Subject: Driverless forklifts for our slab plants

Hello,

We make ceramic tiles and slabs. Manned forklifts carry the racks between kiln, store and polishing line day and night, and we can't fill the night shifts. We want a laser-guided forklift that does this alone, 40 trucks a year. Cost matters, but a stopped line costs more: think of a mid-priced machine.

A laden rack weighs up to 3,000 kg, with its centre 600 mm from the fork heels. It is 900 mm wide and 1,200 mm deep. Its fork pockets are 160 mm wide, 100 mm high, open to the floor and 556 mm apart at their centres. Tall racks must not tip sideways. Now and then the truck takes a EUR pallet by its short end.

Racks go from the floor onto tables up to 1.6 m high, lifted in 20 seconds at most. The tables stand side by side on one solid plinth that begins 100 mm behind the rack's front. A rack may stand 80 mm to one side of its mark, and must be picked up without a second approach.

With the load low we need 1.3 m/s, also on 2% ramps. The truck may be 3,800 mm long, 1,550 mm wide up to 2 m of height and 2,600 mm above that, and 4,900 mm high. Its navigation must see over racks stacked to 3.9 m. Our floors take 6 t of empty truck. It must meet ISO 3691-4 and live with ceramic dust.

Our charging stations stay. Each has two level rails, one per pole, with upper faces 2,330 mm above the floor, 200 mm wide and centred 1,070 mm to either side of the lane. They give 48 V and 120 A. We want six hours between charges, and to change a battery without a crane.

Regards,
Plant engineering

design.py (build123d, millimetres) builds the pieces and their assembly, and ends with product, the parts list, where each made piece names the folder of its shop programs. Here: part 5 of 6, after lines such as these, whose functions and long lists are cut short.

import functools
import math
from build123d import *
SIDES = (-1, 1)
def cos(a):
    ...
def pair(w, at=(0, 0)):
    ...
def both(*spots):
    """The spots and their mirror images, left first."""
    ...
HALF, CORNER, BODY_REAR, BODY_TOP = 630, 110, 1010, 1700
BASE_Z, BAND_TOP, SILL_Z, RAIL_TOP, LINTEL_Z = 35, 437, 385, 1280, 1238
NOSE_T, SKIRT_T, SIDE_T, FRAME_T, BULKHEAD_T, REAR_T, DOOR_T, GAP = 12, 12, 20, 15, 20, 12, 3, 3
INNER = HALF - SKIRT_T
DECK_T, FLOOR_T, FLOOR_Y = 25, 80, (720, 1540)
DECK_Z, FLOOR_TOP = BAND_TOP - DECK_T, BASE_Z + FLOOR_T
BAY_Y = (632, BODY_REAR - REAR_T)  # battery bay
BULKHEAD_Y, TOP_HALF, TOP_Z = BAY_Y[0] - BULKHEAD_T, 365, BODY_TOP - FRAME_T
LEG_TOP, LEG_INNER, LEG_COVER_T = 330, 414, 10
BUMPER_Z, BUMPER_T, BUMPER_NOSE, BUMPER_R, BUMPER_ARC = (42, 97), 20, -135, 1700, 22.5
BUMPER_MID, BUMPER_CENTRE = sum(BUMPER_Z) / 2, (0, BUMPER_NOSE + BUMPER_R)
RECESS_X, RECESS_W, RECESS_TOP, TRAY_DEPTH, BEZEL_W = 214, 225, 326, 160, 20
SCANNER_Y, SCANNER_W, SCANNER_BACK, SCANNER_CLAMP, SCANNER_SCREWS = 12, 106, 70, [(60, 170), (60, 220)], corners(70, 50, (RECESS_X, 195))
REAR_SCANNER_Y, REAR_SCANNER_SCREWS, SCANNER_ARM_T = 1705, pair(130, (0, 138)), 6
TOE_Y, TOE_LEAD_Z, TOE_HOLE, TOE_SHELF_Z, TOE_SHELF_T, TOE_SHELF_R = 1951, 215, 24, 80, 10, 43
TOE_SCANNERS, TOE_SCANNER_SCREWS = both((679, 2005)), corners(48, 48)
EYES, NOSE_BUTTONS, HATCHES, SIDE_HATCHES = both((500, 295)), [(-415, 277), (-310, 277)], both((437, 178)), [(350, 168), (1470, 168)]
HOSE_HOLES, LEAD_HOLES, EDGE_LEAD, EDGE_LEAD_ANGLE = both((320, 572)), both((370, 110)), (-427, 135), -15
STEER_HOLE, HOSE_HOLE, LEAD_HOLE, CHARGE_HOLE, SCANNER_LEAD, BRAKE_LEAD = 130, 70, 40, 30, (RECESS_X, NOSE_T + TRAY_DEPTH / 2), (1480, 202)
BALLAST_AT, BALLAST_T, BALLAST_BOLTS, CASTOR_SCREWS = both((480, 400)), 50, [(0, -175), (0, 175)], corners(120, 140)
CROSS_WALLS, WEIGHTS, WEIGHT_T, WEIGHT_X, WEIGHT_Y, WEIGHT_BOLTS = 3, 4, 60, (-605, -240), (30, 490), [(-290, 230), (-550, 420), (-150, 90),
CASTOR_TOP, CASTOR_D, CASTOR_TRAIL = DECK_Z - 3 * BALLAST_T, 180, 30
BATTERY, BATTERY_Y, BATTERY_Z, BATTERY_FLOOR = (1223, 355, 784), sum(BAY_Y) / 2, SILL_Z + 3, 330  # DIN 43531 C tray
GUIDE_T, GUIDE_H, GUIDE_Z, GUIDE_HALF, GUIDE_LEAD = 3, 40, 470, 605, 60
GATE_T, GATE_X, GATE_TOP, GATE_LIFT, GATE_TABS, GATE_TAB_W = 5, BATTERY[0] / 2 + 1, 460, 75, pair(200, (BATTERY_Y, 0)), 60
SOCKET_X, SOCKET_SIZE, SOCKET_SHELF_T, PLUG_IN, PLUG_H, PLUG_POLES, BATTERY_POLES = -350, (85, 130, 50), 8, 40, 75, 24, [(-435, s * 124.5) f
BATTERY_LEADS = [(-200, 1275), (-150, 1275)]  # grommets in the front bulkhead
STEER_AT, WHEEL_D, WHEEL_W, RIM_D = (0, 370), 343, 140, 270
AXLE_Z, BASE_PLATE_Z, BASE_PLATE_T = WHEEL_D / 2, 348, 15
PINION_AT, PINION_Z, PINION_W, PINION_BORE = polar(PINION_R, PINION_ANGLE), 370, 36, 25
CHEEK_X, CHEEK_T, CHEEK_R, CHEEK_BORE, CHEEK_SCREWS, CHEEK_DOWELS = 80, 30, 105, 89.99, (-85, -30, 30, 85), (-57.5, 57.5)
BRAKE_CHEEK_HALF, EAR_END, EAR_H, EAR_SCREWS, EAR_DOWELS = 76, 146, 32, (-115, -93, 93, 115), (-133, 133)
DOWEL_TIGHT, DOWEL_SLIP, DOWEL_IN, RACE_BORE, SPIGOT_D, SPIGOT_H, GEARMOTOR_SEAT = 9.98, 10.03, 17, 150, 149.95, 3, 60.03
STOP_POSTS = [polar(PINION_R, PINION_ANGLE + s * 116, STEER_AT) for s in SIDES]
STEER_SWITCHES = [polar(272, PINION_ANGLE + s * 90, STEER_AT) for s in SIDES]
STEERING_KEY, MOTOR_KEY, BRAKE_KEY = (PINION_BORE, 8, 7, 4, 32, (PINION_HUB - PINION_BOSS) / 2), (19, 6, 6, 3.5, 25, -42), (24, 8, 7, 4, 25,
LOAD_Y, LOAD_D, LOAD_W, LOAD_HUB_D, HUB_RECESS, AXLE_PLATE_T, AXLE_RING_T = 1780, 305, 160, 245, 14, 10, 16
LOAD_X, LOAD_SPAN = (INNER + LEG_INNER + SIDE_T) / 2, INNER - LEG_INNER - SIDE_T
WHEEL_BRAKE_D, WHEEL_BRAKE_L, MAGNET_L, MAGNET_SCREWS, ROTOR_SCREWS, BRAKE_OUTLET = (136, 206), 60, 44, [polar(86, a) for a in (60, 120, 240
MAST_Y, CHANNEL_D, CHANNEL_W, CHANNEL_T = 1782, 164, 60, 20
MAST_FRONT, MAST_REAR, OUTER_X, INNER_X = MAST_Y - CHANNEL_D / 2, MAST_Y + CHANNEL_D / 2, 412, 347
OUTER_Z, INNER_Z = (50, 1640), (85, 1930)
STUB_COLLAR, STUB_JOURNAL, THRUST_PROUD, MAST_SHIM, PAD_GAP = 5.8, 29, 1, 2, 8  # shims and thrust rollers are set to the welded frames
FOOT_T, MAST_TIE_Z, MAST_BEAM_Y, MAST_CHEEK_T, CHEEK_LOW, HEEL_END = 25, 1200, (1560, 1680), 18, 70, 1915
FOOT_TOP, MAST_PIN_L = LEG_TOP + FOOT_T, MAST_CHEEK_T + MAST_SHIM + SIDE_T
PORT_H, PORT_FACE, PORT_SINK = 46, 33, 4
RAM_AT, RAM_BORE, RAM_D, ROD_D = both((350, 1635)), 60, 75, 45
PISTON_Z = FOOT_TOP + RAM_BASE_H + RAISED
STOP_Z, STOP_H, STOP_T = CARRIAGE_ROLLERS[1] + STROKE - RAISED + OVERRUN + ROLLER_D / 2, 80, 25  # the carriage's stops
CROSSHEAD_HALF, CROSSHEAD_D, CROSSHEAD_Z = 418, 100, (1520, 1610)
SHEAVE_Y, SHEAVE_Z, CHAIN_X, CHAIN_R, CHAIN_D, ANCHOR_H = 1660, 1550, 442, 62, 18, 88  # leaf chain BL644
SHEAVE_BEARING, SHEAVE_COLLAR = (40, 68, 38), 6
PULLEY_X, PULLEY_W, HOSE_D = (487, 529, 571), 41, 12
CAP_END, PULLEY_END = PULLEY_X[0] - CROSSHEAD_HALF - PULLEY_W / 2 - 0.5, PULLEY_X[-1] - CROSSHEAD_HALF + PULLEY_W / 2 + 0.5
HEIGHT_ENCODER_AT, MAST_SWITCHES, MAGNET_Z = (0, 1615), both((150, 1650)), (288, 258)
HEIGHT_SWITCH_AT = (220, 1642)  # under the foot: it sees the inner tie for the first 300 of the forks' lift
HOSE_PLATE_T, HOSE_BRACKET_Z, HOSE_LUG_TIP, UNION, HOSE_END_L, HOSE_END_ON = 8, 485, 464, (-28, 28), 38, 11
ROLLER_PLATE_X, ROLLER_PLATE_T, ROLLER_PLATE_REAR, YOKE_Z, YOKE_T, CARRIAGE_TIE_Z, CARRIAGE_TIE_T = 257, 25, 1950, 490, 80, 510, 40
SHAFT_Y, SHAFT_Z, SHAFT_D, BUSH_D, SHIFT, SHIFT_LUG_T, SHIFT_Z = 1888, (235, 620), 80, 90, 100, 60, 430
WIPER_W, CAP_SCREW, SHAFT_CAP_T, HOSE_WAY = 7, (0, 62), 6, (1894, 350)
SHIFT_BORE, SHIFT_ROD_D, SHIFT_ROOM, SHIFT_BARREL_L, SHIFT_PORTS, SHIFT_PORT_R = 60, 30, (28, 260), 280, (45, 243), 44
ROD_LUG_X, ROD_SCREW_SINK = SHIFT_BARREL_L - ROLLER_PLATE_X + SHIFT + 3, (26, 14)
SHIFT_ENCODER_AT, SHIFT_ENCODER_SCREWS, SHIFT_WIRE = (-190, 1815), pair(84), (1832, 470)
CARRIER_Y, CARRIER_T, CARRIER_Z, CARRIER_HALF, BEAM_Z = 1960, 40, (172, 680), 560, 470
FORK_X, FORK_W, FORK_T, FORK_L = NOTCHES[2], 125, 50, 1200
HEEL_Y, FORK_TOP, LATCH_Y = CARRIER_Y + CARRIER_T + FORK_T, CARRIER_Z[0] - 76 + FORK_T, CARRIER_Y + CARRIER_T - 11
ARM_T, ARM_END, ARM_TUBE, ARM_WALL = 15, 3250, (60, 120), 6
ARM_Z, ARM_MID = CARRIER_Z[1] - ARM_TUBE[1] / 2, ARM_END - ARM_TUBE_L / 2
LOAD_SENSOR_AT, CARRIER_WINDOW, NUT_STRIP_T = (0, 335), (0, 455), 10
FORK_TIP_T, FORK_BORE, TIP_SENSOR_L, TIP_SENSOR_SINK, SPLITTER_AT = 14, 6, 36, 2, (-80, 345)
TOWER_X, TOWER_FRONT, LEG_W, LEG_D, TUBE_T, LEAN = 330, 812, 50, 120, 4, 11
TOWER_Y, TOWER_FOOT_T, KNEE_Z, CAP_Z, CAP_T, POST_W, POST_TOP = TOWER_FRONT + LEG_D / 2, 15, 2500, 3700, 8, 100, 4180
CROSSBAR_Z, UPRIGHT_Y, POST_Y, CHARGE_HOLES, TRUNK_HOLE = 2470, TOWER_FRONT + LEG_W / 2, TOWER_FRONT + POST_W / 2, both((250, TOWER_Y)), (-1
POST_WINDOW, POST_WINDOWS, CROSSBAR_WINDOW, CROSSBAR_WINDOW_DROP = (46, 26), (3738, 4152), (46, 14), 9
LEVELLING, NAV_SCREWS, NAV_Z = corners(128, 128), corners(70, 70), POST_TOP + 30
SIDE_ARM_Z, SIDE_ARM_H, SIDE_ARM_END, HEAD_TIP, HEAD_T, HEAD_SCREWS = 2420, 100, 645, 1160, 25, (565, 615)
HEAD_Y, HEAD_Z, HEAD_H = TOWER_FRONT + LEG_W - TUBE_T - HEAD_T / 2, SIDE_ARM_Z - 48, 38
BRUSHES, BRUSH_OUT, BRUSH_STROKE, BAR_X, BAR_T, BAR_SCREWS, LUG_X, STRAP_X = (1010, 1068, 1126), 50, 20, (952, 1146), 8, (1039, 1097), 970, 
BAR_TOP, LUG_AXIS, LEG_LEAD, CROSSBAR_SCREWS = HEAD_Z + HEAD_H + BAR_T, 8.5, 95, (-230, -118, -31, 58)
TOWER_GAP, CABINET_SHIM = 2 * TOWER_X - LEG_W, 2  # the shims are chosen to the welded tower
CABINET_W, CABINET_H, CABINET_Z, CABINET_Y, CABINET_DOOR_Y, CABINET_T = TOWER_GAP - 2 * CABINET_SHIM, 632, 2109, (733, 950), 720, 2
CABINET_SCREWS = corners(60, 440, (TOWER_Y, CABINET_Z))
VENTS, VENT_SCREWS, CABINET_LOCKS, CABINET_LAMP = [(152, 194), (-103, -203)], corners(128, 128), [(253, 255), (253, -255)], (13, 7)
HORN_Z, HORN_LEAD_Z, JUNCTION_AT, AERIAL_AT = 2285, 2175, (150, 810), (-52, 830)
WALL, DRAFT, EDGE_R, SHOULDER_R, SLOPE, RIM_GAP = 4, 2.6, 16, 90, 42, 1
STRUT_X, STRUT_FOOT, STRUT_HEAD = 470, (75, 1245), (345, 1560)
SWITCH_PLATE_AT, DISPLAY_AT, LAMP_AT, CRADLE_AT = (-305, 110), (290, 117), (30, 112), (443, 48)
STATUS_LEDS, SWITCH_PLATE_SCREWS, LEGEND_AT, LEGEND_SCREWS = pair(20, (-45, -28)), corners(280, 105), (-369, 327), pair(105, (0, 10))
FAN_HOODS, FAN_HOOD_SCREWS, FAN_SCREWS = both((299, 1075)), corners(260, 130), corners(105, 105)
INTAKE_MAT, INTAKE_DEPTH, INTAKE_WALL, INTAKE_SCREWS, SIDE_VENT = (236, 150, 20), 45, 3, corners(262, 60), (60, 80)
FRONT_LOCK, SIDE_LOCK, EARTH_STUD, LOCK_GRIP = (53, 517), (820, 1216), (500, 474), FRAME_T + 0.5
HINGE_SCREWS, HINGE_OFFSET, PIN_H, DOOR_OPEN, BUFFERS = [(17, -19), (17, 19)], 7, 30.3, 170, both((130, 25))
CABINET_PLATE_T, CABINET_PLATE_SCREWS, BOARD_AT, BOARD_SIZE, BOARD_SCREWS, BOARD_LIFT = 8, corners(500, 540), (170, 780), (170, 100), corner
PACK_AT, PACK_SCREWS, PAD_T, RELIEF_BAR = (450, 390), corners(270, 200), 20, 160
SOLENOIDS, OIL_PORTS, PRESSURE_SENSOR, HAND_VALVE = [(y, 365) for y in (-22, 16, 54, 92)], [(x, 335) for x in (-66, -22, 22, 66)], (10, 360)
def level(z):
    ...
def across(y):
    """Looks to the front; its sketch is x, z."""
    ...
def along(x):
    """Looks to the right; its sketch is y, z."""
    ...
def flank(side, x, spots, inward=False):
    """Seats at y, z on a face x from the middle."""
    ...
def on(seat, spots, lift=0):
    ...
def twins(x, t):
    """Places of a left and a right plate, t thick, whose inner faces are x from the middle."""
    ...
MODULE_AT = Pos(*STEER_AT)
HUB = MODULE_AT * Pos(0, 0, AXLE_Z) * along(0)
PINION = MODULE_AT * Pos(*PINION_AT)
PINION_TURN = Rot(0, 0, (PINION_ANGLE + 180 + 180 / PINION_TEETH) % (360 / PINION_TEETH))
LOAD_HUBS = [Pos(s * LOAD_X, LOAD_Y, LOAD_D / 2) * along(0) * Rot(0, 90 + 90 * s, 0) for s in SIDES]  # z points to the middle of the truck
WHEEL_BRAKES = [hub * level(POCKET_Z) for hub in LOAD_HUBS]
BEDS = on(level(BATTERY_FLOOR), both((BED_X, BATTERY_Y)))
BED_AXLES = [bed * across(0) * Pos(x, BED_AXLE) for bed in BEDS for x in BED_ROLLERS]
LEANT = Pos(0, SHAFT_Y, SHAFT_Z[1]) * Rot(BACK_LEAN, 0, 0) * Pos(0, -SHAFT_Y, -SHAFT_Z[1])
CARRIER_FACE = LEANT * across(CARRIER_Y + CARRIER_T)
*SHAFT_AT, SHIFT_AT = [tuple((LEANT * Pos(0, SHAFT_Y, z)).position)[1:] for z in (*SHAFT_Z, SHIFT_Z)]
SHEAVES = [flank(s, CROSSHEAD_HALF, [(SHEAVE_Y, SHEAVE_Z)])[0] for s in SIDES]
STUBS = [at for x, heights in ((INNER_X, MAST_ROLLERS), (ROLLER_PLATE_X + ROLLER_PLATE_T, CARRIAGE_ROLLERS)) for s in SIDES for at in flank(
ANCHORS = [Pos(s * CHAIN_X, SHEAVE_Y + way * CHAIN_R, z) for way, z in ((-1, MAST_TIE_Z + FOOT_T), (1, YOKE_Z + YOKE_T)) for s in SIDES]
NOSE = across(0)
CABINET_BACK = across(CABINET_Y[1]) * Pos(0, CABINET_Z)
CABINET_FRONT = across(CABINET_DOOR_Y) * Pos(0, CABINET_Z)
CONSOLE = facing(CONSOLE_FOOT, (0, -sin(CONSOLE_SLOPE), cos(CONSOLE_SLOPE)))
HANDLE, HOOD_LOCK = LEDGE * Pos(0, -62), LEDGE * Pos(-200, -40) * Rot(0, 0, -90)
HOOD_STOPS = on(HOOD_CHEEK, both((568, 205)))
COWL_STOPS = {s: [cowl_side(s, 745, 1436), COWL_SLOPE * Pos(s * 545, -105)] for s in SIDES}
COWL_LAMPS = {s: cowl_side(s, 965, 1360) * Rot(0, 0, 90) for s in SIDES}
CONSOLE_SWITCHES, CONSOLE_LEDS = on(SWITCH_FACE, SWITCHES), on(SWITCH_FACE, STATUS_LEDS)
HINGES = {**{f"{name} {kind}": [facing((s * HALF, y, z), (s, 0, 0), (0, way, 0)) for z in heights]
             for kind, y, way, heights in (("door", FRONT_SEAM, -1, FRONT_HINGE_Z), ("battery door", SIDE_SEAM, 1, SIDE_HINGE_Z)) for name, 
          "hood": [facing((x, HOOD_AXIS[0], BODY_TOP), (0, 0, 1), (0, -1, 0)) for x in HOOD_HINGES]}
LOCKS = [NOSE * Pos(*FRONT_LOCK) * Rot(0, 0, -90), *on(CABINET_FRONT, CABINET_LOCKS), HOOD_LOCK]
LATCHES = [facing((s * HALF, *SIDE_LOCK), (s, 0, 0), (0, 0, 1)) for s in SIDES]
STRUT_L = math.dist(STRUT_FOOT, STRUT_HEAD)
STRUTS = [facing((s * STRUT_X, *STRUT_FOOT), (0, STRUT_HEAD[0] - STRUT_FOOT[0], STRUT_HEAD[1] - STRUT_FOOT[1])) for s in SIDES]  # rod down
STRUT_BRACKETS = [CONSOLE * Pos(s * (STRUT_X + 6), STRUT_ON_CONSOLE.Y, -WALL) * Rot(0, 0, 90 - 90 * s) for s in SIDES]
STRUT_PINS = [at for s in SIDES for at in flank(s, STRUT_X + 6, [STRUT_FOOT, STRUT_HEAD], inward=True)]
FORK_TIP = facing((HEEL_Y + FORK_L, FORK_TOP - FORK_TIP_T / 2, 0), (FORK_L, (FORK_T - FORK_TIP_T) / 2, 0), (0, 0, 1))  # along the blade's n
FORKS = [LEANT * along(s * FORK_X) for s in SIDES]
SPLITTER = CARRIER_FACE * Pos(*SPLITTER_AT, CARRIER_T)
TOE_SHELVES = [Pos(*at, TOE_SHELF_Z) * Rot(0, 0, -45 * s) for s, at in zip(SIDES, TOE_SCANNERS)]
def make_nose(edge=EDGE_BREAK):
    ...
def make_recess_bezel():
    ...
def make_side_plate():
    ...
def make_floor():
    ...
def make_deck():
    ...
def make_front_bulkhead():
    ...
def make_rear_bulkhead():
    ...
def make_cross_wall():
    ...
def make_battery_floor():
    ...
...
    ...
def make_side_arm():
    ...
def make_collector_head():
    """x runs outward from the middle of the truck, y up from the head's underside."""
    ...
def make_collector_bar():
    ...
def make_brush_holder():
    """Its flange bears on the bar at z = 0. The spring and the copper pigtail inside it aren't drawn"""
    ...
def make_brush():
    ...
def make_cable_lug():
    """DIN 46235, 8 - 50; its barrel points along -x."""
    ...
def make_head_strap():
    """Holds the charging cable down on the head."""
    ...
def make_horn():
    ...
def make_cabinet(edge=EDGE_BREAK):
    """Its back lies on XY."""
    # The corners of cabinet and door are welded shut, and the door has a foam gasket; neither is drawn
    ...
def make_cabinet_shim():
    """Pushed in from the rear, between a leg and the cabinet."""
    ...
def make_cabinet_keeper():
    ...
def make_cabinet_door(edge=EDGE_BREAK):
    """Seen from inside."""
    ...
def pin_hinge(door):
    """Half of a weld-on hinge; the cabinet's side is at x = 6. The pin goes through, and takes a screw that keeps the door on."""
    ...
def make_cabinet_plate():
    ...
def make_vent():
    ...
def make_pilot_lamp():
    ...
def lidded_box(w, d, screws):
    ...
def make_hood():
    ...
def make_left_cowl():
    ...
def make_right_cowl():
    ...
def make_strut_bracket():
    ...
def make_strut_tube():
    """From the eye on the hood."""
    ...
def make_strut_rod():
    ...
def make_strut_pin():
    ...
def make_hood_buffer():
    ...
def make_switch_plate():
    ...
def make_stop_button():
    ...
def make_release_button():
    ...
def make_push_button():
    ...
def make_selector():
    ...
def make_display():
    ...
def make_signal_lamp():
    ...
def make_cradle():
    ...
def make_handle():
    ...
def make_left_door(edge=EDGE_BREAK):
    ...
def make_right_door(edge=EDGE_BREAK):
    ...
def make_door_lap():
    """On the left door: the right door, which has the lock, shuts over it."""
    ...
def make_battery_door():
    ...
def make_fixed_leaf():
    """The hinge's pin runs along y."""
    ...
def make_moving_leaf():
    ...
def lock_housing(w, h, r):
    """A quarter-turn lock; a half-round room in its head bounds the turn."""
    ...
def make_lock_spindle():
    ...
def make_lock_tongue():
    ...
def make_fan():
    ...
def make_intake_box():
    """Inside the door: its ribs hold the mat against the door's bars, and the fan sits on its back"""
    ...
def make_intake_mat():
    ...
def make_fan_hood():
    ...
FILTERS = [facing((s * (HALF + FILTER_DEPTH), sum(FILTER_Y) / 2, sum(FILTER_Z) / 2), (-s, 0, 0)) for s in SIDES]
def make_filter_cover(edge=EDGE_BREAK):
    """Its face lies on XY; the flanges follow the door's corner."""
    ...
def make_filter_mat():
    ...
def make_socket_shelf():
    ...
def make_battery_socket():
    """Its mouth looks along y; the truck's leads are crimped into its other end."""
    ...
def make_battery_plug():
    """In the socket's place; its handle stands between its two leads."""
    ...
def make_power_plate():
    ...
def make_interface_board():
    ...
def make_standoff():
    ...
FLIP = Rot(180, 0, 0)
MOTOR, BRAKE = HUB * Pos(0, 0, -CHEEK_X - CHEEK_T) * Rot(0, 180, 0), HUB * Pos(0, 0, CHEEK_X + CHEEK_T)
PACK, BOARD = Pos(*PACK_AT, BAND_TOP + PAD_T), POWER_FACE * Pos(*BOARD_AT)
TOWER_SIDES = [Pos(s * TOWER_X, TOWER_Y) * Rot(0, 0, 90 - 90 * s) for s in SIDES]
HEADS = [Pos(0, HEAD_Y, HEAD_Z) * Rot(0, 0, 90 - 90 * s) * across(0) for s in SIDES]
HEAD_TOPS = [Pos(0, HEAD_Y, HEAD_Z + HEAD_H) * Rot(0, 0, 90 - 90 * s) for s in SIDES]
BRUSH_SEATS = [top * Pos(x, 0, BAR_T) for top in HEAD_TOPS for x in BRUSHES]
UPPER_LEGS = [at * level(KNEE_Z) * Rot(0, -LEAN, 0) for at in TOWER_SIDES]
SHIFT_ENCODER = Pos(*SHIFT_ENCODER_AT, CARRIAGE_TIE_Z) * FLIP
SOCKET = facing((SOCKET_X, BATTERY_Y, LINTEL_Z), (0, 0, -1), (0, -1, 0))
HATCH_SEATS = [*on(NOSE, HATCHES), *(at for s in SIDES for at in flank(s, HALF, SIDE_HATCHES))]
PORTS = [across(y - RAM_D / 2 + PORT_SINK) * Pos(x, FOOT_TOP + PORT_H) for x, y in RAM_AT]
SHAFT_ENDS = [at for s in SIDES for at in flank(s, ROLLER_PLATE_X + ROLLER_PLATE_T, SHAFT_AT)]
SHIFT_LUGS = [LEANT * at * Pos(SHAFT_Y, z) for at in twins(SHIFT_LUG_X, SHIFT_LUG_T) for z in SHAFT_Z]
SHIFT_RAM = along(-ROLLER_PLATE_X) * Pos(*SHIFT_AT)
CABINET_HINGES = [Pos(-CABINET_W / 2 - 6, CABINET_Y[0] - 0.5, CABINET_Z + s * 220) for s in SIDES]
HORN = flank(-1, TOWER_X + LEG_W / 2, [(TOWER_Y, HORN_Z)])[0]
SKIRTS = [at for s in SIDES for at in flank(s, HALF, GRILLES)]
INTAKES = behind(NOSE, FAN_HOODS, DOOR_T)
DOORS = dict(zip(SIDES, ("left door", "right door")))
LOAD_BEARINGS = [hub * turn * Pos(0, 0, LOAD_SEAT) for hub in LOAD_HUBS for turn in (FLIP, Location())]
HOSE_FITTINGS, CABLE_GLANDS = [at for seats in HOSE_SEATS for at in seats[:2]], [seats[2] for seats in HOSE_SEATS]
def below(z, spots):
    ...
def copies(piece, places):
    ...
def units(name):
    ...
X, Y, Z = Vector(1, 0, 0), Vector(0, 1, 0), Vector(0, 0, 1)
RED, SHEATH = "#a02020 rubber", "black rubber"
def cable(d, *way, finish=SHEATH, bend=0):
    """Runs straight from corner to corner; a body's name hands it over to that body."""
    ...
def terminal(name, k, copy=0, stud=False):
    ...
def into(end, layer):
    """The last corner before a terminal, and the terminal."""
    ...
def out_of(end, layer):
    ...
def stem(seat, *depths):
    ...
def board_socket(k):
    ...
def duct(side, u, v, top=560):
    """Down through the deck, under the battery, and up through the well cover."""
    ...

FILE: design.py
def power_cables():
    """By their outside: 16 is 70 mm2, 14 is 50, 12 is 35, 8 is 10 and 6 is 2.5."""
    stud = functools.partial(terminal, stud=True)
    link = lambda d, a, b, layer, finish=SHEATH: cable(d, *out_of(a, layer), *into(b, layer), finish=finish)
    live, switched, minus = (functools.partial(stud, name) for name in ("Fuse holder", "Fuse block", "Minus bar"))
    top, hub = BATTERY_Z + BATTERY[2], lambda x, y, z: (x, STEER_AT[1] + y, z)
    down = lambda x, way: [hub(x, 20 * way, 600), "steering", hub(x, 20 * way, 380), hub(x, 165 * way, 305)]
    lines = [
        link(16, live(1), stud("Contactor", 0, 1), 440, RED), link(16, stud("Contactor", 1, 1), switched(0), 458, RED), link(14, live(2), stud("Contactor", 1), 420, RED),
        link(6, live(3), stud("Converter", 0), 505, RED), link(6, minus(2), stud("Converter", 1), 492),
        link(6, live(4), stud("Precharge unit", 1), 515, RED), link(6, stud("Precharge unit", 0), stud("Contactor", 1, 1), 496, RED),
        *[cable(4, *out_of(terminal("Precharge unit", k), 500), *into(key_switch, 500), finish=RED)
          for k, key_switch in enumerate((terminal("Motor controller", 5), terminal("Motor controller", 5, 1), terminal("Steering controller", 4)))],
        link(14, switched(1), stud("Motor controller", 0), 440, RED), link(14, minus(5), stud("Motor controller", 1), 420),
        link(12, switched(2), stud("Motor controller", 0, 1), 465, RED), link(12, minus(3), stud("Motor controller", 1, 1), 450),
        link(8, switched(3), stud("Steering controller", 0), 500, RED), link(8, minus(4), stud("Steering controller", 1), 480)]
    for s, (u, v), (x, z), end, layer, finish in zip(SIDES, BATTERY_POLES, BATTERY_LEADS, (live(0), minus(0)), (400, 380), (RED, SHEATH)):
        plug, socket = ((SOCKET * Pos(-s * PLUG_POLES, along_it, 31)).position for along_it in (SOCKET_SIZE[1] / 2 + PLUG_H, -SOCKET_SIZE[1] / 2))
        lines += [cable(16, "battery plug", plug, plug - X * 52, (plug.X - 52, BATTERY_Y + v + 4 * s, plug.Z), "battery", (u, BATTERY_Y + v, top), finish=finish, bend=50),
                  cable(16, socket, (x, socket.Y, socket.Z), (x, 680, z), (x, layer, z), *into(end, layer), finish=finish)]
    for k in (0, 1, 2):
        x, y, phase = 13 * k - 19, 18 * k - 18, stud("Motor controller", k + 2)
        lines.append(cable(12, *out_of(phase, 350), (phase.X, 350, 740 - 14 * k), (x, 350, 740 - 14 * k), *down(x, -1), hub(-125, -165, 310 - 13 * k),
                           hub(-175, y, 320), hub(-255, y, 320), hub(-255, y, AXLE_Z + 90)))
        y, phase = PACK_AT[1] + 35 + y, stud("Motor controller", k + 2, 1)
        lines.append(cable(12, *out_of(phase, y), (phase.X, y, 1220), (PACK_AT[0], y, 1220), (PACK_AT[0], y, BAND_TOP + PAD_T + 715)))
    lines += [
        cable(6, *out_of(terminal("Motor controller", 2), 330), (-380, 330, 760), (20, 330, 760), *down(20, -1), hub(-125, -150, 272), hub(-190, -50, 280),
              hub(-315, -45, 280), hub(-315, 0, 280), hub(-315, 0, AXLE_Z + 70)),
        cable(10, *out_of(stud("Steering controller", 3), 390), (-12, 390, 760), *down(-12, 1), hub(-40, 205, 260), hub(-40, 190, 190), hub(PINION_AT[0] + 40, 190, 190)),
        cable(6, *out_of(terminal("Steering controller", 2), 410), (2, 390, 900), *down(2, 1), hub(-20, 215, 270), hub(-20, 180, 140), hub(PINION_AT[0] + 40, 180, 140)),
        cable(6, *out_of(terminal("Release relay", 3), 390), (14, 390, 660), *down(14, 1), hub(130, 155, 305), hub(150, 0, 300), hub(150, 0, AXLE_Z + 68))]
    for k, (s, (x, y), end) in enumerate(zip(SIDES, CHARGE_HOLES, (stud("Contactor", 0), minus(1)))):
        lay, through_leg = lambda u, v, z: (s * u, v, z), lambda u: (UPPER_LEGS[k] * Pos(u, 0, LEG_LEAD)).position
        inboard = (x - through_leg(0).X) / (s * cos(LEAN))
        wall, outlet = s * (LEG_INNER + SIDE_T + AXLE_PLATE_T / 2), (LOAD_Y - BRAKE_OUTLET[0], LOAD_D / 2 + BRAKE_OUTLET[1])
        way = duct(s, 20, -8 * (s > 0), 600)
        lines += [cable(14, lay(LUG_X - 46, HEAD_Y, BAR_TOP + LUG_AXIS), lay(835, HEAD_Y, BAR_TOP + LUG_AXIS), lay(755, HEAD_Y, 2482), lay(540, HEAD_Y + 10, 2484),
                        through_leg(80), through_leg(inboard), (x, y, 1470), (x, 360, 1470), *into(end, 360)),
                  cable(5, *out_of(terminal("Release relay", 4 + k), 520), (way[0][0], 520, 700), *way, (way[-1][0], *BRAKE_LEAD), (s * 480, *BRAKE_LEAD), (s * 480, 1560, outlet[1]), (wall, 1620, outlet[1]),
                        (wall, outlet[0] - 12, outlet[1]), (wall + s * AXLE_PLATE_T / 2, *outlet))]
    return lines


def lift_lines():
    port = [(PACK * across(0) * Pos(x, z, -132)).position for x, z in OIL_PORTS]
    reeved = lambda x, low, high: [(x, SHEAVE_Y - CHAIN_R, low), "inner mast", *[(x, SHEAVE_Y + s * CHAIN_R, SHEAVE_Z + CHAIN_R) for s in SIDES], "carriage", (x, SHEAVE_Y + CHAIN_R, high)]
    lines = [cable(CHAIN_D, *reeved(s * CHAIN_X, MAST_TIE_Z + FOOT_T + ANCHOR_H, YOKE_Z + YOKE_T + ANCHOR_H), finish="blackened steel", bend=CHAIN_R) for s in SIDES]  # leaf chains, drawn round
    lines.append(cable(1, (*HEIGHT_ENCODER_AT, FOOT_TOP + 118), "inner mast", (*HEIGHT_ENCODER_AT, CROSSHEAD_Z[0]), finish="steel"))
    for s, (x, y), start in zip(SIDES, RAM_AT, port[1::-1]):
        way = duct(s, s * 14, 12, 500 if s < 0 else 580)
        lines.append(cable(16, *out_of(start, 584), (start.X, 584, 500 if s < 0 else 690), *way, (x, 1358, FOOT_TOP + PORT_H), (x, y - RAM_D / 2 + PORT_SINK - 36, FOOT_TOP + PORT_H)))
    (way_y, way_z), (inlet, onward) = HOSE_WAY, (at.position for at in on(SHIFT_ENCODER, pair(30), 74))
    ram = lambda z, *before: [*before, (z - ROLLER_PLATE_X, SHIFT_AT[0], way_z - 11), (z - ROLLER_PLATE_X, SHIFT_AT[0], SHIFT_AT[1] - SHIFT_PORT_R)]
    on_carrier = lambda *way: [(LEANT * Pos(*p)).position for p in way]
    ends = [ram(SHIFT_PORTS[0]), ram(SHIFT_PORTS[1], (-150, way_y + 15, way_z - 6)), [(-245, way_y - 15, way_z), (inlet.X, inlet.Y, way_z), inlet]]
    (u, v), back = SPLITTER_AT, CARRIER_Y - 5
    lines += [cable(1, "carriage", (SHIFT_ENCODER_AT[0] + 44, *SHIFT_WIRE), "fork carrier", (ROD_LUG_X, *SHIFT_WIRE), finish="steel"),
              cable(5, "carriage", onward, (onward.X, onward.Y, 360), (100, onward.Y, 360), "fork carrier", *on_carrier((100, 1925, 360), (100, back - 5, v + 20), (u + 17, back - 5, v + 20))),
              cable(4, "fork carrier", *on_carrier((u, back - 5, v + 28), (u, back - 5, 415), (u, 2018, 415), (0, 2018, 415), (0, 2018, LOAD_SENSOR_AT[1] + 27)))]
    for s, fork in zip(SIDES, FORKS):
        lines.append(cable(4, "fork carrier", *stem(fork * FORK_TIP, TIP_SENSOR_SINK + TIP_SENSOR_L, HEEL_Y + FORK_L - back), *on_carrier((s * FORK_X, back, v - 22), (u + 17 * s, back, v - 22))))
    for k, x in enumerate(PULLEY_X):
        v, z, low = (-18, -4, -20)[k], 470 + 14 * k, FOOT_TOP + 25
        start = [*out_of(port[k + 2], 566), (port[k + 2].X, 566, z)] if k < 2 else [*out_of(terminal("Field module", 8, 1), 515), (230, 515, z)]
        way, y = duct(-1, (-12, 4, 8)[k], v, z), way_y + (0, 15, -15)[k]
        # Two hoses run from union to union; the cable runs through its glands in one length.
        under, over = (UNION[0] - HOSE_END_L + HOSE_END_ON, UNION[1] + HOSE_END_L - HOSE_END_ON) if k < 2 else (-15, 28)
        runs = [cable(HOSE_D, *start, *way, (*way[-1][:2], low), (-x, 1520 - 25 * k, low), (-x, SHEAVE_Y - CHAIN_R, low), (-x, SHEAVE_Y - CHAIN_R, HOSE_BRACKET_Z + under)),
                cable(HOSE_D, *reeved(-x, HOSE_BRACKET_Z + over, YOKE_Z + YOKE_T + over), bend=CHAIN_R),
                cable(HOSE_D, "carriage", (-x, SHEAVE_Y + CHAIN_R, YOKE_Z + YOKE_T + under), (-x, SHEAVE_Y + CHAIN_R, 460), (-x, y, 460), (-390, y, 460), (-335, y, way_z), *ends[k])]
        lines += runs if k < 2 else [{**runs[0], "through": [point for run in runs for point in run["through"]]}]
    return lines


def signal_cables():
    """Each socket takes one plug. A field module's first three are its supply, bus in and bus out."""
    drives, covers, chassis = (functools.partial(terminal, "Field module", copy=k) for k in range(3))
    traction, pump = (functools.partial(terminal, "Motor controller", copy=k) for k in range(2))
    steering, supply, feed, safety, computer, switch, radio = (functools.partial(terminal, name) for name in (
        "Steering controller", "Distributor", "Cabinet distributor", "Safety controller", "Vehicle computer", "Network switch", "Radio"))
    relay, outputs, standby, release = (functools.partial(terminal, name) for name in ("Safety relay", "Output module", "Standby battery", "Release relay"))
    link = lambda d, a, b, layer: cable(d, *out_of(a, layer), *into(b, layer))
    jumper = lambda a, b, depth=70: cable(4, *stem(a, 48, depth), *stem(b, depth, 48))
    trunk = lambda u, v, z: [(TRUNK_HOLE[0] + u, 540, z), (TRUNK_HOLE[0] + u, TRUNK_HOLE[1] + v, z), (TRUNK_HOLE[0] + u, TRUNK_HOLE[1] + v, 1860 + v), (TRUNK_HOLE[0] + u, 790, 1860 + v)]
    hinge_loop = lambda x: [(x, 520, 1640), (x, 590, 1670), "frame", (x + 90, 590, 1560), (x + 90, 500, 1500)]
    post = lambda x, z, out: [(70, POST_Y, NAV_Z + z), (out, POST_Y, NAV_Z + z), (out, 785, 4190), (50 + x, 770, POST_WINDOWS[1]), (x, 770, POST_WINDOWS[1]), (x, UPRIGHT_Y, POST_WINDOWS[1]), (x, UPRIGHT_Y, 2390), (40 + 3 * x, 800, 2340)]
    (jx, jy), display, (sx, sy), (hx, hy) = JUNCTION_AT, CONSOLE * Pos(*DISPLAY_AT), SCANNER_LEAD, HEIGHT_SWITCH_AT
    solenoid = [(PACK * Pos(-150, y, z)).position for y, z in SOLENOIDS]
    sensor = (PACK * across(0) * Pos(*PRESSURE_SENSOR, 100)).position
    lines = [
        # 24 V
        link(8, terminal("Converter", 0), supply(0), 495), *[link(6, supply(k), module(0), 535 - 7 * k) for k, module in enumerate((drives, covers, chassis), 1)],
        cable(8, *out_of(supply(4), 490), (215, 490, 1360), (215, jy, 1360), (jx, jy, 1560), (jx, jy, BODY_TOP)),
        cable(8, (jx, jy, BODY_TOP + 42), (jx, jy, 1850), *into(feed(0), 810)),
        *[link(6 if k == 2 else 5, feed(k), end, 810 - 5 * k) for k, end in enumerate((computer(4), safety(5), switch(3), radio(2)), 1)],
        cable(6, *post(4, 52, 118), *into(feed(5), 800)),
        cable(5, "hood", *stem(display * Pos(5, 0), 20, 70), (215, 420, 1500), *hinge_loop(80), *into(supply(5), 500)),
        # Data
        cable(5, (*AERIAL_AT, BODY_TOP + 42), (*AERIAL_AT, 1850), (40, 800, 1900), *into(radio(0), 800)),
        link(5, radio(1), switch(1), 810), link(5, computer(3), switch(0), 815), link(6, computer(2), safety(4), 795),
        cable(6, *post(-4, 30, 105), *into(switch(2), 800)),
        cable(6, "hood", *stem(display * Pos(-5, 0), 20, 70), (200, 420, 1500), *hinge_loop(60), *trunk(9, 9, 1440), *into(computer(1), 790)),
        cable(6, *out_of(traction(0), 490), (-150, 490, 1300), *trunk(0, 11, 1380), *into(computer(0), 790)), link(6, traction(1), pump(0), 485), link(6, pump(1), steering(0), 485),
        cable(6, (0, 1577, 400), (0, 1480, 400), (302, 1370, 400), *duct(1, -18, 0, 680)[::-1], (240, 510, 740), *into(steering(1), 510)),
        # Stop circuit: bus, torque off, the contactor's mirror contact, the board's rail and its inputs
        cable(8, *out_of(drives(1), 525), (-20, 500, 1250), *trunk(10, 0, 1350), *into(safety(1), 790)), link(6, drives(2), covers(1), 535), link(6, covers(2), chassis(1), 535),
        *[link(5, drives(k), end, 490 - 6 * k) for k, end in enumerate((traction(3), pump(3), steering(3)), 3)], link(4, drives(6), terminal("Contactor", 1, 1), 480),
        cable(6, *out_of(relay(0), 490), (-90, 490, 1250), *trunk(-10, 0, 1365), *into(safety(7), 790)), link(8, supply(6), relay(1), 505), link(8, relay(2), board_socket(0), 490),
        link(6, supply(7), outputs(0), 520), link(6, chassis(2), outputs(1), 505), link(8, outputs(2), board_socket(1), 515), link(4, drives(7), terminal("Precharge unit", 3), 508),
        cable(6, "hood", *stem(CONSOLE * Pos(*CRADLE_AT), 14, 70), (230, 420, 1500), *hinge_loop(100), *trunk(-9, 9, 1455), *into(safety(10), 790)),
        # Brakes: from the board through the release relay, which can lay them on the standby battery instead
        *[link(5, board_socket(2 + k), release(k), 530 - 6 * k) for k in range(3)], link(5, supply(8), standby(0), 510), link(6, standby(1), release(6), 518), link(4, release(8), chassis(10), 500),
        # Contactors, scanners, height switch, the fork tips' pair of the carriage's cable, lamp and horn
        cable(5, (hx, hy - 33, LEG_TOP - 20), (hx, 1570, LEG_TOP - 20), (hx, 1570, 200), (8, 1570, 200), (8, 1460, 200), *duct(1, -4, 2, 640)[:0:-1], (316, 574, 570), (240, 505, 580), *into(chassis(9), 505)),
        cable(5, (230, 515, 600), *into(covers(7), 515)),
        link(4, board_socket(8), terminal("Contactor", 0, 1), 495), link(4, board_socket(9), terminal("Contactor", 0), 485),
        cable(6, (sx, SCANNER_Y + 45, 272), (sx, SCANNER_Y + 45, 325), (sx, sy, 370), (sx, sy, 740), (250, 500, 800), (250, 500, 1300), *trunk(0, -11, 1395), *into(safety(6), 790)),
        cable(6, (0, REAR_SCANNER_Y + 58, 124), (0, REAR_SCANNER_Y + 58, 148), (110, REAR_SCANNER_Y + 58, 148), (110, 1615, 148), (110, 1585, 190), (0, 1585, 190), (0, 1460, 190), *duct(1, -16, -14, 700)[:0:-1], (304, 558, 700), (262, 520, 760), (262, 520, 1300),
              *trunk(0, 0, 1410), *into(safety(3), 790)),
        cable(4, "cabinet door", *stem(CABINET_FRONT * Pos(*CABINET_LAMP), 48, 74), (-120, 735, CABINET_Z + 7), (-280, 735, CABINET_Z + 7), "frame", (-292, 742, CABINET_Z - 220), (-250, 795, CABINET_Z - 220), *into(safety(2), 795)),
        cable(5, (-375, TOWER_Y, HORN_Z - 70), (-375, TOWER_Y, HORN_LEAD_Z), (-275, TOWER_Y, HORN_LEAD_Z), (-225, 795, HORN_LEAD_Z), *into(safety(0), 795)),
        # Valves
        *[cable(4, *out_of(board_socket(k), at.Y), (270, at.Y, at.Z), at) for k, at in enumerate(solenoid[:3], 5)],
        cable(4, *out_of(pump(4), solenoid[3].Y), (270, solenoid[3].Y, solenoid[3].Z), solenoid[3]), cable(4, sensor, sensor - Y * 45, (280, sensor.Y - 45, 900), *into(drives(8), 470)),
        # Buttons and edges
        cable(6, "hood", *stem(CONSOLE_SWITCHES[0], 48, 110), (-300, 420, 1500), *hinge_loop(-200), *into(covers(3), 500)),
        cable(6, "hood", *stem(HOOD_STOPS[0], 48, 190), (-330, 420, 1500), *hinge_loop(-160), *into(covers(4), 492)),
        cable(6, "hood", *stem(HOOD_STOPS[0], 48, 190), *stem(HOOD_STOPS[1], 190, 48)),
        cable(4, "hood", *stem(CONSOLE_SWITCHES[5], 48, 70), *stem(CONSOLE * Pos(*LAMP_AT), 70, 14)),
        *[cable(3, "hood", *stem(led, 18, 62), *stem(CONSOLE_SWITCHES[k], 62, 48)) for k, led in enumerate(CONSOLE_LEDS, 2)],
        *[cable(4, "hood", *stem(CONSOLE_SWITCHES[a], 48, 70), *stem(CONSOLE_SWITCHES[b], 70, 48)) for a, b in ((0, 1), (0, 2), (2, 3), (3, 4), (4, 5))],
        jumper(*on(NOSE, NOSE_BUTTONS)),
        cable(5, *stem(NOSE * Pos(*NOSE_BUTTONS[0]), 48, 100), (-378, 102, 380), (-378, 102, 730), (-200, 280, 730), *into(release(7), 300)),
        cable(5, *stem(bumper_seats(BUMPER_R, [EDGE_LEAD_ANGLE])[0], BUMPER_T - 8, 50), (EDGE_LEAD[0], 120, BUMPER_MID), (-378, 118, 200), (-378, 118, 715), (-200, 290, 715), *into(chassis(3), 310))]
    for k, s in enumerate(SIDES):
        (side_stop, rear_stop), (x, y), (u, v), fan_z = COWL_STOPS[s], STEER_SWITCHES[k], MAST_SWITCHES[k], FAN_HOODS[k][1]
        toe, way, fan_y = (TOE_SHELVES[k] * Pos(0, -30, TOE_SHELF_T + 62)).position, duct(s, *((22, -11), (4, -22))[k], 570), DOOR_T + INTAKE_DEPTH + INTAKE_WALL + 19
        corner, roof, (wall_y, wall_z) = s * (LEG_INNER + SIDE_T + AXLE_PLATE_T + 4), LEG_TOP - LEG_COVER_T - 4, BRAKE_LEAD
        lines += [
            # The toe scanner's cable is clipped into the corner under the outrigger's cover, above the tyre's edge.
            cable(6, toe, toe + Z * 20, (s * LOAD_X, toe.Y + 4, TOE_LEAD_Z), (s * LOAD_X, 1932, TOE_LEAD_Z), (s * LOAD_X, 1915, 278), (corner, 1900, 288), (corner, 1826, roof), (corner, 1600, roof), (s * 500, wall_y, 270),
                  (s * 500, wall_y, wall_z + 7), (way[1][0], wall_y, wall_z + 7), *way[::-1], ((-225, 290)[k], 500, 620), ((-135, 290)[k], 470, 1300), *trunk(9 * s, -9, 1470 + 15 * k), *into(safety(8 + k), 790)),
            cable(5, (s * (HALF + 8), EDGE_LEAD[1], BUMPER_MID), (s * 480, EDGE_LEAD[1], BUMPER_MID), (s * 364, 110, 200), (s * 364, 110, 702), (s * 200, 240, 702), *into((chassis(4), covers(9))[k], 320)),
            cable(4, (x, y, BAND_TOP + 20), (x, y, 545), *into(chassis(5 + k), 480)),
            cable(5, (u, v, MAST_TIE_Z - 85), (u, v, 400), (u, 1500, 400), (s * 306, 1352, 400), *duct(s, -s * 14, 18, 540)[::-1], (s * 230, 530, 560), *into(chassis(7 + k), 530)),
            cable(5, *stem(side_stop, 48, 130), (s * 290, 745, 1430), (s * 290, 520, 1430), (s * 120, 500, 1290), *into(covers(5 + k), 484)),
            cable(4, DOORS[s], *[(s * a, b, EARTH_STUD[1]) for a, b in ((EARTH_STUD[0], 8), (548, 16), (612, 70), (612, 380))], "frame", (s * 611, 500, 540), (s * 611, 520, BAND_TOP)),  # bonding strap
            jumper(side_stop, rear_stop, 110), cable(4, *stem(COWL_LAMPS[s], 14, 90), *stem(side_stop, 90, 48)),
            cable(4, DOORS[s], (s * 359, fan_y, fan_z), (s * 450, fan_y, fan_z), (s * 520, 22, fan_z), (s * 600, 110, fan_z), (s * 610, 390, fan_z), "frame", (s * 590, 470, 1190), (s * 560, 500, 1245), (s * 240, 476, 1245), *into(drives(9 + k), 476))]
    return lines


def wiring():
    return power_cables() + lift_lines() + signal_cables()


if __name__ == "__main__":
    all_hinges = [at for seats in HINGES.values() for at in seats]
    edges = [flank(s, HALF, [(0, BUMPER_MID)])[0] for s in SIDES]
    assembly = Compound(children=[
        Location() * make_nose(),  # Nose-1
        *copies(make_side_plate(), twins(INNER, SKIRT_T)),  # Side plate
        level(BASE_Z) * make_floor(),  # Floor-1
        level(DECK_Z) * make_deck(),  # Deck-1
        across(BAY_Y[0]) * make_front_bulkhead(),  # Front bulkhead-1
        across(BODY_REAR) * make_rear_bulkhead(),  # Rear bulkhead-1
        *copies(make_cross_wall(), [across(BAY_Y[1] - k * FLOOR_T) for k in range(CROSS_WALLS)]),  # Cross wall
        level(BATTERY_FLOOR - FRAME_T) * make_battery_floor(),  # Battery floor-1
        *copies(make_battery_guide(), [Pos(0, y, GUIDE_Z) * Rot(0, 0, a) for y, a in zip(BAY_Y, (0, 180))]),  # Battery guide
        *copies(make_roller_bed(), BEDS),  # Roller bed
        *copies(make_roller_spindle(), BED_AXLES),  # Roller spindle
        *copies(make_battery_roller(), BED_AXLES),  # Battery roller
        *copies(make_battery_gate(), twins(GATE_X, GATE_T)),  # Battery gate
        *copies(make_outrigger_wall(), twins(LEG_INNER, SIDE_T)),  # Outrigger wall
        *copies(make_outrigger_cover(), twins(LEG_INNER + SIDE_T, LOAD_SPAN)),  # Outrigger cover
        across(FLOOR_Y[1]) * make_well_wall(),  # Well wall-1
        level(LEG_TOP - SIDE_T) * make_well_cover(),  # Well cover-1
        *copies(make_side_frame(), twins(HALF - FRAME_T, FRAME_T)),  # Side frame
        level(RAIL_TOP - 10) * make_top_rail(),  # Top rail-1
        *copies(make_tower_gusset(), twins(TOP_HALF - FRAME_T, FRAME_T)),  # Tower gusset
        level(TOP_Z) * make_top_plate(),  # Top plate-1
        *copies(make_cowl_lug(), [level(BODY_TOP - WALL) * Rot(0, 180, 0), level(BODY_TOP - WALL - 6)]),  # Cowl lug
        across(FRAME_T) * make_door_stop(),  # Door stop-1
        along(HOOD_LOCK.position.X) * make_hood_keeper(),  # Hood keeper-1
        *copies(make_strut_lug(), twins(STRUT_X + 6, 10)),  # Strut lug
        level(BUMPER_Z[1] - 8) * make_bumper_shelf(),  # Bumper shelf-1
        Location() * make_bumper_rail(),  # Bumper rail-1
        Location() * make_front_edge(),  # Front contact edge-1
        Location() * make_front_carrier(),  # Front carrier rail-1
        *copies(make_side_edge(), edges),  # Side contact edge
        *copies(make_side_carrier(), edges),  # Side carrier rail
        across(NOSE_T + TRAY_DEPTH) * Pos(RECESS_X, (DECK_Z + BUMPER_Z[1] - 3) / 2) * make_scanner_tray(),  # Scanner tray-1
        NOSE * make_recess_bezel(),  # Recess bezel-1
        Location() * make_scanner_bracket(),  # Scanner bracket-1
        Location() * make_safety_scanner(),  # Safety scanner-1
        Location() * make_scanner_arm(),  # Scanner arm-1
        across(REAR_SCANNER_Y) * Rot(0, 180, 0) * make_rear_scanner(),  # Rear scanner-1
        *copies(make_toe_shelf(), [Pos(*at, z) * Rot(0, a, 0) for at, z, a in zip(TOE_SCANNERS, (TOE_SHELF_Z + TOE_SHELF_T, TOE_SHELF_Z), (180, 0))]),  # Toe shelf
        *copies(make_toe_scanner(), [at * level(TOE_SHELF_T) for at in TOE_SHELVES]),  # Toe scanner
        *copies(make_ballast_plate(), [Pos(x, y, DECK_Z - k * BALLAST_T) for k in (1, 2, 3) for x, y in BALLAST_AT]),  # Ballast plate
        *copies(make_deck_weight(), [level(BAND_TOP + k * WEIGHT_T) for k in range(WEIGHTS)]),  # Deck weight
        *copies(make_nose_weight(), [level(BAND_TOP + k * WEIGHT_T) for k in range(WEIGHTS)]),  # Nose weight
        *copies(make_castor_plate(), on(level(0), BALLAST_AT)),  # Castor plate
        *copies(make_castor_fork(), on(level(0), BALLAST_AT)),  # Castor fork
        *copies(make_castor_wheel(), [Pos(x, y + CASTOR_TRAIL, CASTOR_D / 2) * along(0) for x, y in BALLAST_AT]),  # Castor wheel
        *copies(make_hatch(), HATCH_SEATS),  # Hatch
        *copies(make_skirt_grille(), SKIRTS),  # Skirt grille
        NOSE * Pos(-115, 393) * make_rating_plate(),  # Rating plate-1
        NOSE * Pos(*LEGEND_AT) * make_legend_plate(),  # Legend plate-1
        *copies(make_warning_plate(), on(NOSE, both((118, 646)))),  # Warning plate
        *copies(make_towing_eye(), on(NOSE, EYES)),  # Towing eye
        *copies(make_release_button(), on(NOSE, NOSE_BUTTONS)),  # Release button
        MODULE_AT * make_slewing_ring(),  # Slewing ring-1
        MODULE_AT * make_slewing_race(),  # Slewing race-1
        MODULE_AT * level(BASE_PLATE_Z) * make_base_plate(),  # Base plate-1
        MODULE_AT * level(BASE_PLATE_Z) * make_cable_guard(),  # Cable guard-1
        HUB * level(-CHEEK_X - CHEEK_T) * make_wheel_cheek(),  # Wheel cheek-1
        BRAKE * Rot(0, 180, 0) * make_brake_cheek(),  # Brake cheek-1
        *copies(make_cheek_dowel(), on(MODULE_AT, cheek_screws(EAR_DOWELS, 1), BASE_PLATE_Z - EAR_H)),  # Cheek dowel
        *copies(make_dowel(), on(MODULE_AT, cheek_screws(CHEEK_DOWELS), BASE_PLATE_Z - DOWEL_IN)),  # Dowel
        HUB * make_reducer_housing(),  # Reducer housing-1
        HUB * make_reducer_carrier(),  # Reducer carrier-1
        HUB * make_reducer_sun(),  # Reducer sun-1
        HUB * make_drive_rim(),  # Drive rim-1
        HUB * make_drive_tyre(),  # Drive tyre-1
        HUB * level(86) * race(50, 90, 20, False),  # Hub bearing inner-1

        HUB * level(86) * race(50, 90, 20, True),  # Hub bearing outer-1
        MOTOR * make_traction_stator(),  # Traction stator-1
        MOTOR * make_traction_rotor(),  # Traction rotor-1
        BRAKE * make_brake_magnet(),  # Brake magnet-1
        BRAKE * make_brake_disc(),  # Brake disc-1
        PINION * level(BASE_PLATE_Z) * make_steering_gearmotor(),  # Steering gearmotor-1
        PINION * level(BASE_PLATE_Z) * PINION_TURN * make_steering_shaft(),  # Steering shaft-1
        PINION * level(PINION_Z) * PINION_TURN * parallel_key(STEERING_KEY),  # Steering key-1
        MOTOR * parallel_key(MOTOR_KEY),  # Motor key-1
        BRAKE * parallel_key(BRAKE_KEY),  # Brake key-1
        PINION * level(PINION_Z) * PINION_TURN * make_steering_pinion(),  # Steering pinion-1
        *copies(make_stop_post(), on(level(DECK_Z), STOP_POSTS)),  # Stop post
        *copies(make_steering_switch(), on(level(BAND_TOP), STEER_SWITCHES)),  # Steering switch
        *copies(make_load_hub(), LOAD_HUBS),  # Load hub
        *copies(make_load_tyre(), LOAD_HUBS),  # Load tyre
        *copies(make_wheel_brake_magnet(), WHEEL_BRAKES),  # Wheel brake magnet
        *copies(make_wheel_brake_rotor(), WHEEL_BRAKES),  # Wheel brake rotor
        *copies(make_load_axle(), LOAD_HUBS),  # Load axle
        *copies(make_axle_spacer(), LOAD_HUBS),  # Axle spacer
        *copies(race(50, 110, 27, False), LOAD_BEARINGS),  # Load bearing inner
        *copies(race(50, 110, 27, True), LOAD_BEARINGS),  # Load bearing outer
        *copies(washer(50.2, 62, AXLE_RING_T), [at * level(27) for at in LOAD_BEARINGS]),  # Axle ring
        *copies(make_axle_plate(), [hub * Rot(0, a, 0) * level(-LOAD_SPAN / 2) for hub in LOAD_HUBS for a in (0, 180)]),  # Axle plate
        *copies(make_outer_upright(), [Pos(s * OUTER_X, MAST_Y, OUTER_Z[0]) * Rot(0, 0, 90 * s) for s in SIDES]),  # Outer upright
        *copies(make_inner_upright(), [Pos(s * INNER_X, MAST_Y, INNER_Z[0]) * Rot(0, 0, 90 * s) for s in SIDES]),  # Inner upright
        *copies(make_mast_cheek(), twins(OUTER_X - MAST_CHEEK_T, MAST_CHEEK_T)),  # Mast cheek
        *copies(make_mast_heel(), twins(OUTER_X - MAST_CHEEK_T, MAST_CHEEK_T)),  # Mast heel
        *copies(make_carriage_stop(), twins(INNER_X - CHANNEL_T - STOP_T, STOP_T)),  # Carriage stop
        *copies(make_mast_shim(), twins(LEG_INNER - MAST_SHIM, MAST_SHIM)),  # Mast shim
        level(LEG_TOP) * make_mast_foot(),  # Mast foot-1
        level(MAST_TIE_Z) * make_mast_tie(),  # Mast tie-1
        *copies(make_tie_gusset(), twins(OUTER_X - FRAME_T - 3, FRAME_T)),  # Tie gusset
        across(MAST_FRONT) * make_inner_tie(),  # Inner tie-1
        *copies(make_mast_ear(), twins(INNER_X - SIDE_T - 10, SIDE_T)),  # Mast ear
        along(0) * Pos(SHEAVE_Y, SHEAVE_Z) * make_crosshead(),  # Crosshead-1
        *copies(make_crosshead_pad(), on(across(MAST_FRONT), both((INNER_X - CHANNEL_W / 2, sum(CROSSHEAD_Z) / 2)))),  # Crosshead pad
        *copies(make_roller_stub(), STUBS),  # Roller stub
        *copies(make_roller_race(), [at * level(STUB_COLLAR) for at in STUBS]),  # Roller race
        *copies(make_mast_roller(), [at * level(STUB_COLLAR) for at in STUBS]),  # Mast roller
        *copies(make_sheave_pin(), SHEAVES),  # Sheave pin
        *copies(race(*SHEAVE_BEARING, False), [at * level(SHEAVE_COLLAR) for at in SHEAVES]),  # Sheave bearing inner
        *copies(race(*SHEAVE_BEARING, True), [at * level(SHEAVE_COLLAR) for at in SHEAVES]),  # Sheave bearing outer
        *copies(make_sheave(), SHEAVES),  # Sheave
        *copies(make_pin_cap(), [at * level(CAP_END) * FLIP for at in SHEAVES]),  # Pin cap
        SHEAVES[0] * make_pulley_axle(),  # Pulley axle-1
        *copies(make_hose_pulley(), [SHEAVES[0] * level(x - CROSSHEAD_HALF) for x in PULLEY_X]),  # Hose pulley
        *copies(make_chain_anchor(), ANCHORS),  # Chain anchor
        Location() * make_hose_bracket(),  # Hose bracket-1
        *copies(make_hose_fitting(), HOSE_FITTINGS),  # Hose fitting
        *copies(make_cable_gland(), CABLE_GLANDS),  # Cable gland
        Pos(*HEIGHT_ENCODER_AT, FOOT_TOP) * make_height_encoder(),  # Height encoder-1
        *copies(make_mast_switch(), below(MAST_TIE_Z, MAST_SWITCHES)),  # Mast switch
        below(LEG_TOP, [HEIGHT_SWITCH_AT])[0] * make_height_switch(),  # Height switch-1
        *copies(make_switch_magnet(), on(across(MAST_FRONT - FRAME_T), [(x, z) for (x, _), z in zip(MAST_SWITCHES, MAGNET_Z)])),  # Switch magnet
        *copies(make_ram_barrel(), on(level(FOOT_TOP), RAM_AT)),  # Ram barrel
        *copies(make_piston_rod(), on(level(PISTON_Z), RAM_AT)),  # Piston rod
        *copies(make_burst_valve(), PORTS),  # Burst valve
        *copies(make_roller_plate(), twins(ROLLER_PLATE_X, ROLLER_PLATE_T)),  # Roller plate
        level(CARRIAGE_TIE_Z) * make_carriage_tie(),  # Carriage tie-1
        SHIFT_ENCODER * make_shift_encoder(),  # Shift encoder-1
        level(YOKE_Z + YOKE_T) * Rot(0, 180, 0) * make_hose_lug(),  # Hose lug-1
        level(YOKE_Z + YOKE_T - HOSE_PLATE_T) * make_hose_tab(),  # Hose tab-1
        level(YOKE_Z) * make_chain_lug(),  # Chain lug-1
        *copies(make_guide_shaft(), [at * FLIP for at in SHAFT_ENDS[:2]]),  # Guide shaft
        *copies(make_shaft_cap(), [at for side in twins(ROLLER_PLATE_X + ROLLER_PLATE_T, SHAFT_CAP_T) for at in on(side, SHAFT_AT)]),  # Shaft cap
        *copies(make_shift_lug(), SHIFT_LUGS),  # Shift lug
        *copies(make_shift_bush(), SHIFT_LUGS),  # Shift bush
        *copies(make_shaft_wiper(), [at * face for face in (FLIP, level(SHIFT_LUG_T)) for at in SHIFT_LUGS]),  # Shaft wiper
        LEANT * along(ROD_LUG_X) * Pos(SHAFT_Y, SHIFT_Z) * make_rod_lug(),  # Rod lug-1
        SHIFT_RAM * make_shift_barrel(),  # Shift barrel-1
        SHIFT_RAM * make_shift_rod(),  # Shift rod-1
        CARRIER_FACE * make_fork_carrier(),  # Fork carrier-1
        LEANT * make_upper_bar(),  # Upper bar-1
        LEANT * make_lower_bar(),  # Lower bar-1
        *copies(make_fork(), FORKS),  # Fork
        *copies(make_arm_plate(), [LEANT * at for at in twins(CARRIER_HALF, ARM_T)]),  # Arm plate
        *copies(make_arm_tube(), [LEANT * across(ARM_MID) * Pos(s * (CARRIER_HALF - ARM_TUBE[0] / 2), ARM_Z) * Rot(0, 90 - 90 * s, 0) for s in SIDES]),  # Arm tube
        *copies(make_nut_strip(), [LEANT * at * Pos(ARM_MID, ARM_Z) for at in twins(CARRIER_HALF - ARM_WALL - NUT_STRIP_T, NUT_STRIP_T)]),  # Nut strip
        CARRIER_FACE * Pos(*LOAD_SENSOR_AT) * FLIP * make_load_sensor(),  # Load sensor-1
        SPLITTER * make_sensor_splitter(),  # Sensor splitter-1
        *copies(make_tower_foot(), [at * level(BODY_TOP) for at in TOWER_SIDES]),  # Tower foot
        *copies(make_lower_leg(), [at * level(TOWER_Z) for at in TOWER_SIDES]),  # Lower leg
        *copies(make_upper_leg(), UPPER_LEGS),  # Upper leg
        Pos(0, TOWER_Y, CROSSBAR_Z) * Rot(0, 90, 0) * make_crossbar(),  # Crossbar-1
        Pos(0, UPRIGHT_Y, CROSSBAR_Z + LEG_W / 2) * make_middle_upright(),  # Middle upright-1
        Pos(0, TOWER_Y, CAP_Z) * make_tower_cap(),  # Tower cap-1
        Pos(0, POST_Y, CAP_Z + CAP_T) * make_post(),  # Post-1
        Pos(0, POST_Y, POST_TOP) * make_post_plate(),  # Post plate-1
        *copies(make_levelling_sleeve(), on(Pos(0, POST_Y, POST_TOP + CAP_T), LEVELLING)),  # Levelling sleeve
        Pos(0, POST_Y, NAV_Z - 6) * make_levelling_plate(),  # Levelling plate-1
        Pos(0, POST_Y, NAV_Z) * make_navigation_scanner(),  # Navigation scanner-1
        Pos(0, POST_Y, NAV_Z) * make_navigation_head(),  # Navigation head-1
        *copies(make_side_arm(), [flank(s, TOWER_X + LEG_W / 2, [(UPRIGHT_Y, SIDE_ARM_Z)])[0] for s in SIDES]),  # Side arm
        *copies(make_collector_head(), HEADS),  # Collector head
        *copies(make_collector_bar(), HEAD_TOPS),  # Collector bar
        *copies(make_brush_holder(), BRUSH_SEATS),  # Brush holder
        *copies(make_brush(), BRUSH_SEATS),  # Brush
        *copies(make_cable_lug(), [top * Pos(LUG_X, 0, BAR_T) for top in HEAD_TOPS]),  # Cable lug
        *copies(make_head_strap(), [top * Pos(STRAP_X, 0, -HEAD_H) for top in HEAD_TOPS]),  # Head strap
        HORN * make_horn(),  # Horn-1
        CABINET_BACK * make_cabinet(),  # Cabinet-1
        *copies(make_cabinet_shim(), [at * Pos(TOWER_Y, z) for at in twins(CABINET_W / 2, CABINET_SHIM) for _, z in CABINET_SCREWS[:2]]),  # Cabinet shim
        *copies(make_cabinet_keeper(), on(across(CABINET_DOOR_Y + FRAME_T), [(0, CABINET_Z + z) for _, z in CABINET_LOCKS])),  # Cabinet keeper
        CABINET_FRONT * Rot(0, 180, 0) * make_cabinet_door(),  # Cabinet door-1
        *copies(pin_hinge(False), CABINET_HINGES),  # Hinge pin
        *copies(pin_hinge(True), CABINET_HINGES),  # Hinge socket
        CABINET_BACK * level(CABINET_T) * make_cabinet_plate(),  # Cabinet plate-1
        *copies(make_vent(), on(CABINET_FRONT, VENTS)),  # Vent
        CABINET_FRONT * Pos(*CABINET_LAMP) * make_pilot_lamp(),  # Pilot lamp-1
        Pos(*JUNCTION_AT, BODY_TOP) * lidded_box(240, 80, 190),  # Junction box-1
        Pos(*AERIAL_AT, BODY_TOP) * lidded_box(62, 62, 44),  # Aerial-1
        Location() * make_hood(),  # Hood-1
        Location() * make_left_cowl(),  # Left cowl-1
        Location() * make_right_cowl(),  # Right cowl-1
        *copies(make_strut_bracket(), STRUT_BRACKETS),  # Strut bracket
        *copies(make_strut_tube(), [at * level(STRUT_L) * FLIP for at in STRUTS]),  # Strut tube
        *copies(make_strut_rod(), [at * level(STRUT_L) * FLIP for at in STRUTS]),  # Strut rod
        *copies(make_strut_pin(), STRUT_PINS),  # Strut pin
        *copies(make_hood_buffer(), on(level(RAIL_TOP), BUFFERS)),  # Hood buffer
        CONSOLE * Pos(*SWITCH_PLATE_AT) * make_switch_plate(),  # Switch plate-1
        *copies(make_stop_button(), [*HOOD_STOPS, *COWL_STOPS[-1], *COWL_STOPS[1]]),  # Stop button
        *copies(make_push_button(), [CONSOLE_SWITCHES[k] for k in (0, 1, 3)]),  # Push button
        *copies(make_selector(), [CONSOLE_SWITCHES[k] for k in (2, 4, 5)]),  # Selector
        CONSOLE * Pos(*DISPLAY_AT) * make_display(),  # Display-1
        *copies(make_signal_lamp(), [CONSOLE * Pos(*LAMP_AT), *COWL_LAMPS.values()]),  # Signal lamp
        CONSOLE * Pos(*CRADLE_AT) * make_cradle(),  # Cradle-1
        HANDLE * make_handle(),  # Handle-1
        Location() * make_left_door(),  # Left door-1
        Location() * make_right_door(),  # Right door-1
        across(2 * DOOR_T) * make_door_lap(),  # Door lap-1
        *copies(make_battery_door(), twins(HALF - DOOR_T, DOOR_T)),  # Battery door
        *copies(make_fixed_leaf(), all_hinges),  # Fixed leaf
        *copies(make_moving_leaf(), all_hinges),  # Moving leaf
        *copies(lock_housing(28, 28, 13.9), LOCKS),  # Lock housing
        *copies(make_lock_spindle(), LOCKS),  # Lock spindle
        *copies(lock_housing(30, 110, 4), LATCHES),  # Latch housing
        *copies(make_lock_spindle(), LATCHES),  # Latch spindle
        *copies(make_lock_tongue(), LOCKS + LATCHES),  # Lock tongue
        *copies(make_intake_box(), INTAKES),  # Intake box
        *copies(make_intake_mat(), INTAKES),  # Intake mat
        *copies(make_fan(), [at * level(INTAKE_DEPTH + INTAKE_WALL) for at in INTAKES]),  # Fan
        *copies(make_fan_hood(), on(NOSE, FAN_HOODS)),  # Fan hood
        *copies(make_filter_cover(), FILTERS),  # Filter cover
        *copies(make_filter_mat(), [at * level(1.5) for at in FILTERS]),  # Filter mat
        across(BULKHEAD_Y) * make_power_plate(),  # Power plate-1
        *units("Motor controller"),  # Motor controller
        *units("Steering controller"),  # Steering controller
        *units("Contactor"),  # Contactor
        *units("Fuse holder"),  # Fuse holder
        *units("Fuse block"),  # Fuse block
        *units("Converter"),  # Converter
        *units("Minus bar"),  # Minus bar
        *units("Distributor"),  # Distributor
        *units("Precharge unit"),  # Precharge unit
        *units("Safety relay"),  # Safety relay
        *units("Output module"),  # Output module
        *units("Standby battery"),  # Standby battery
        *units("Release relay"),  # Release relay
        *units("Cabinet distributor"),  # Cabinet distributor
        level(LINTEL_Z) * make_socket_shelf(),  # Socket shelf-1
        SOCKET * make_battery_socket(),  # Battery socket-1
        SOCKET * make_battery_plug(),  # Battery plug-1
        *units("Field module"),  # Field module
        *units("Vehicle computer"),  # Vehicle computer
        *units("Safety controller"),  # Safety controller
        *units("Network switch"),  # Network switch
        *units("Radio"),  # Radio
        *copies(make_standoff(), on(BOARD, BOARD_SCREWS)),  # Standoff
        BOARD * level(BOARD_LIFT) * make_interface_board(),  # Interface board-1
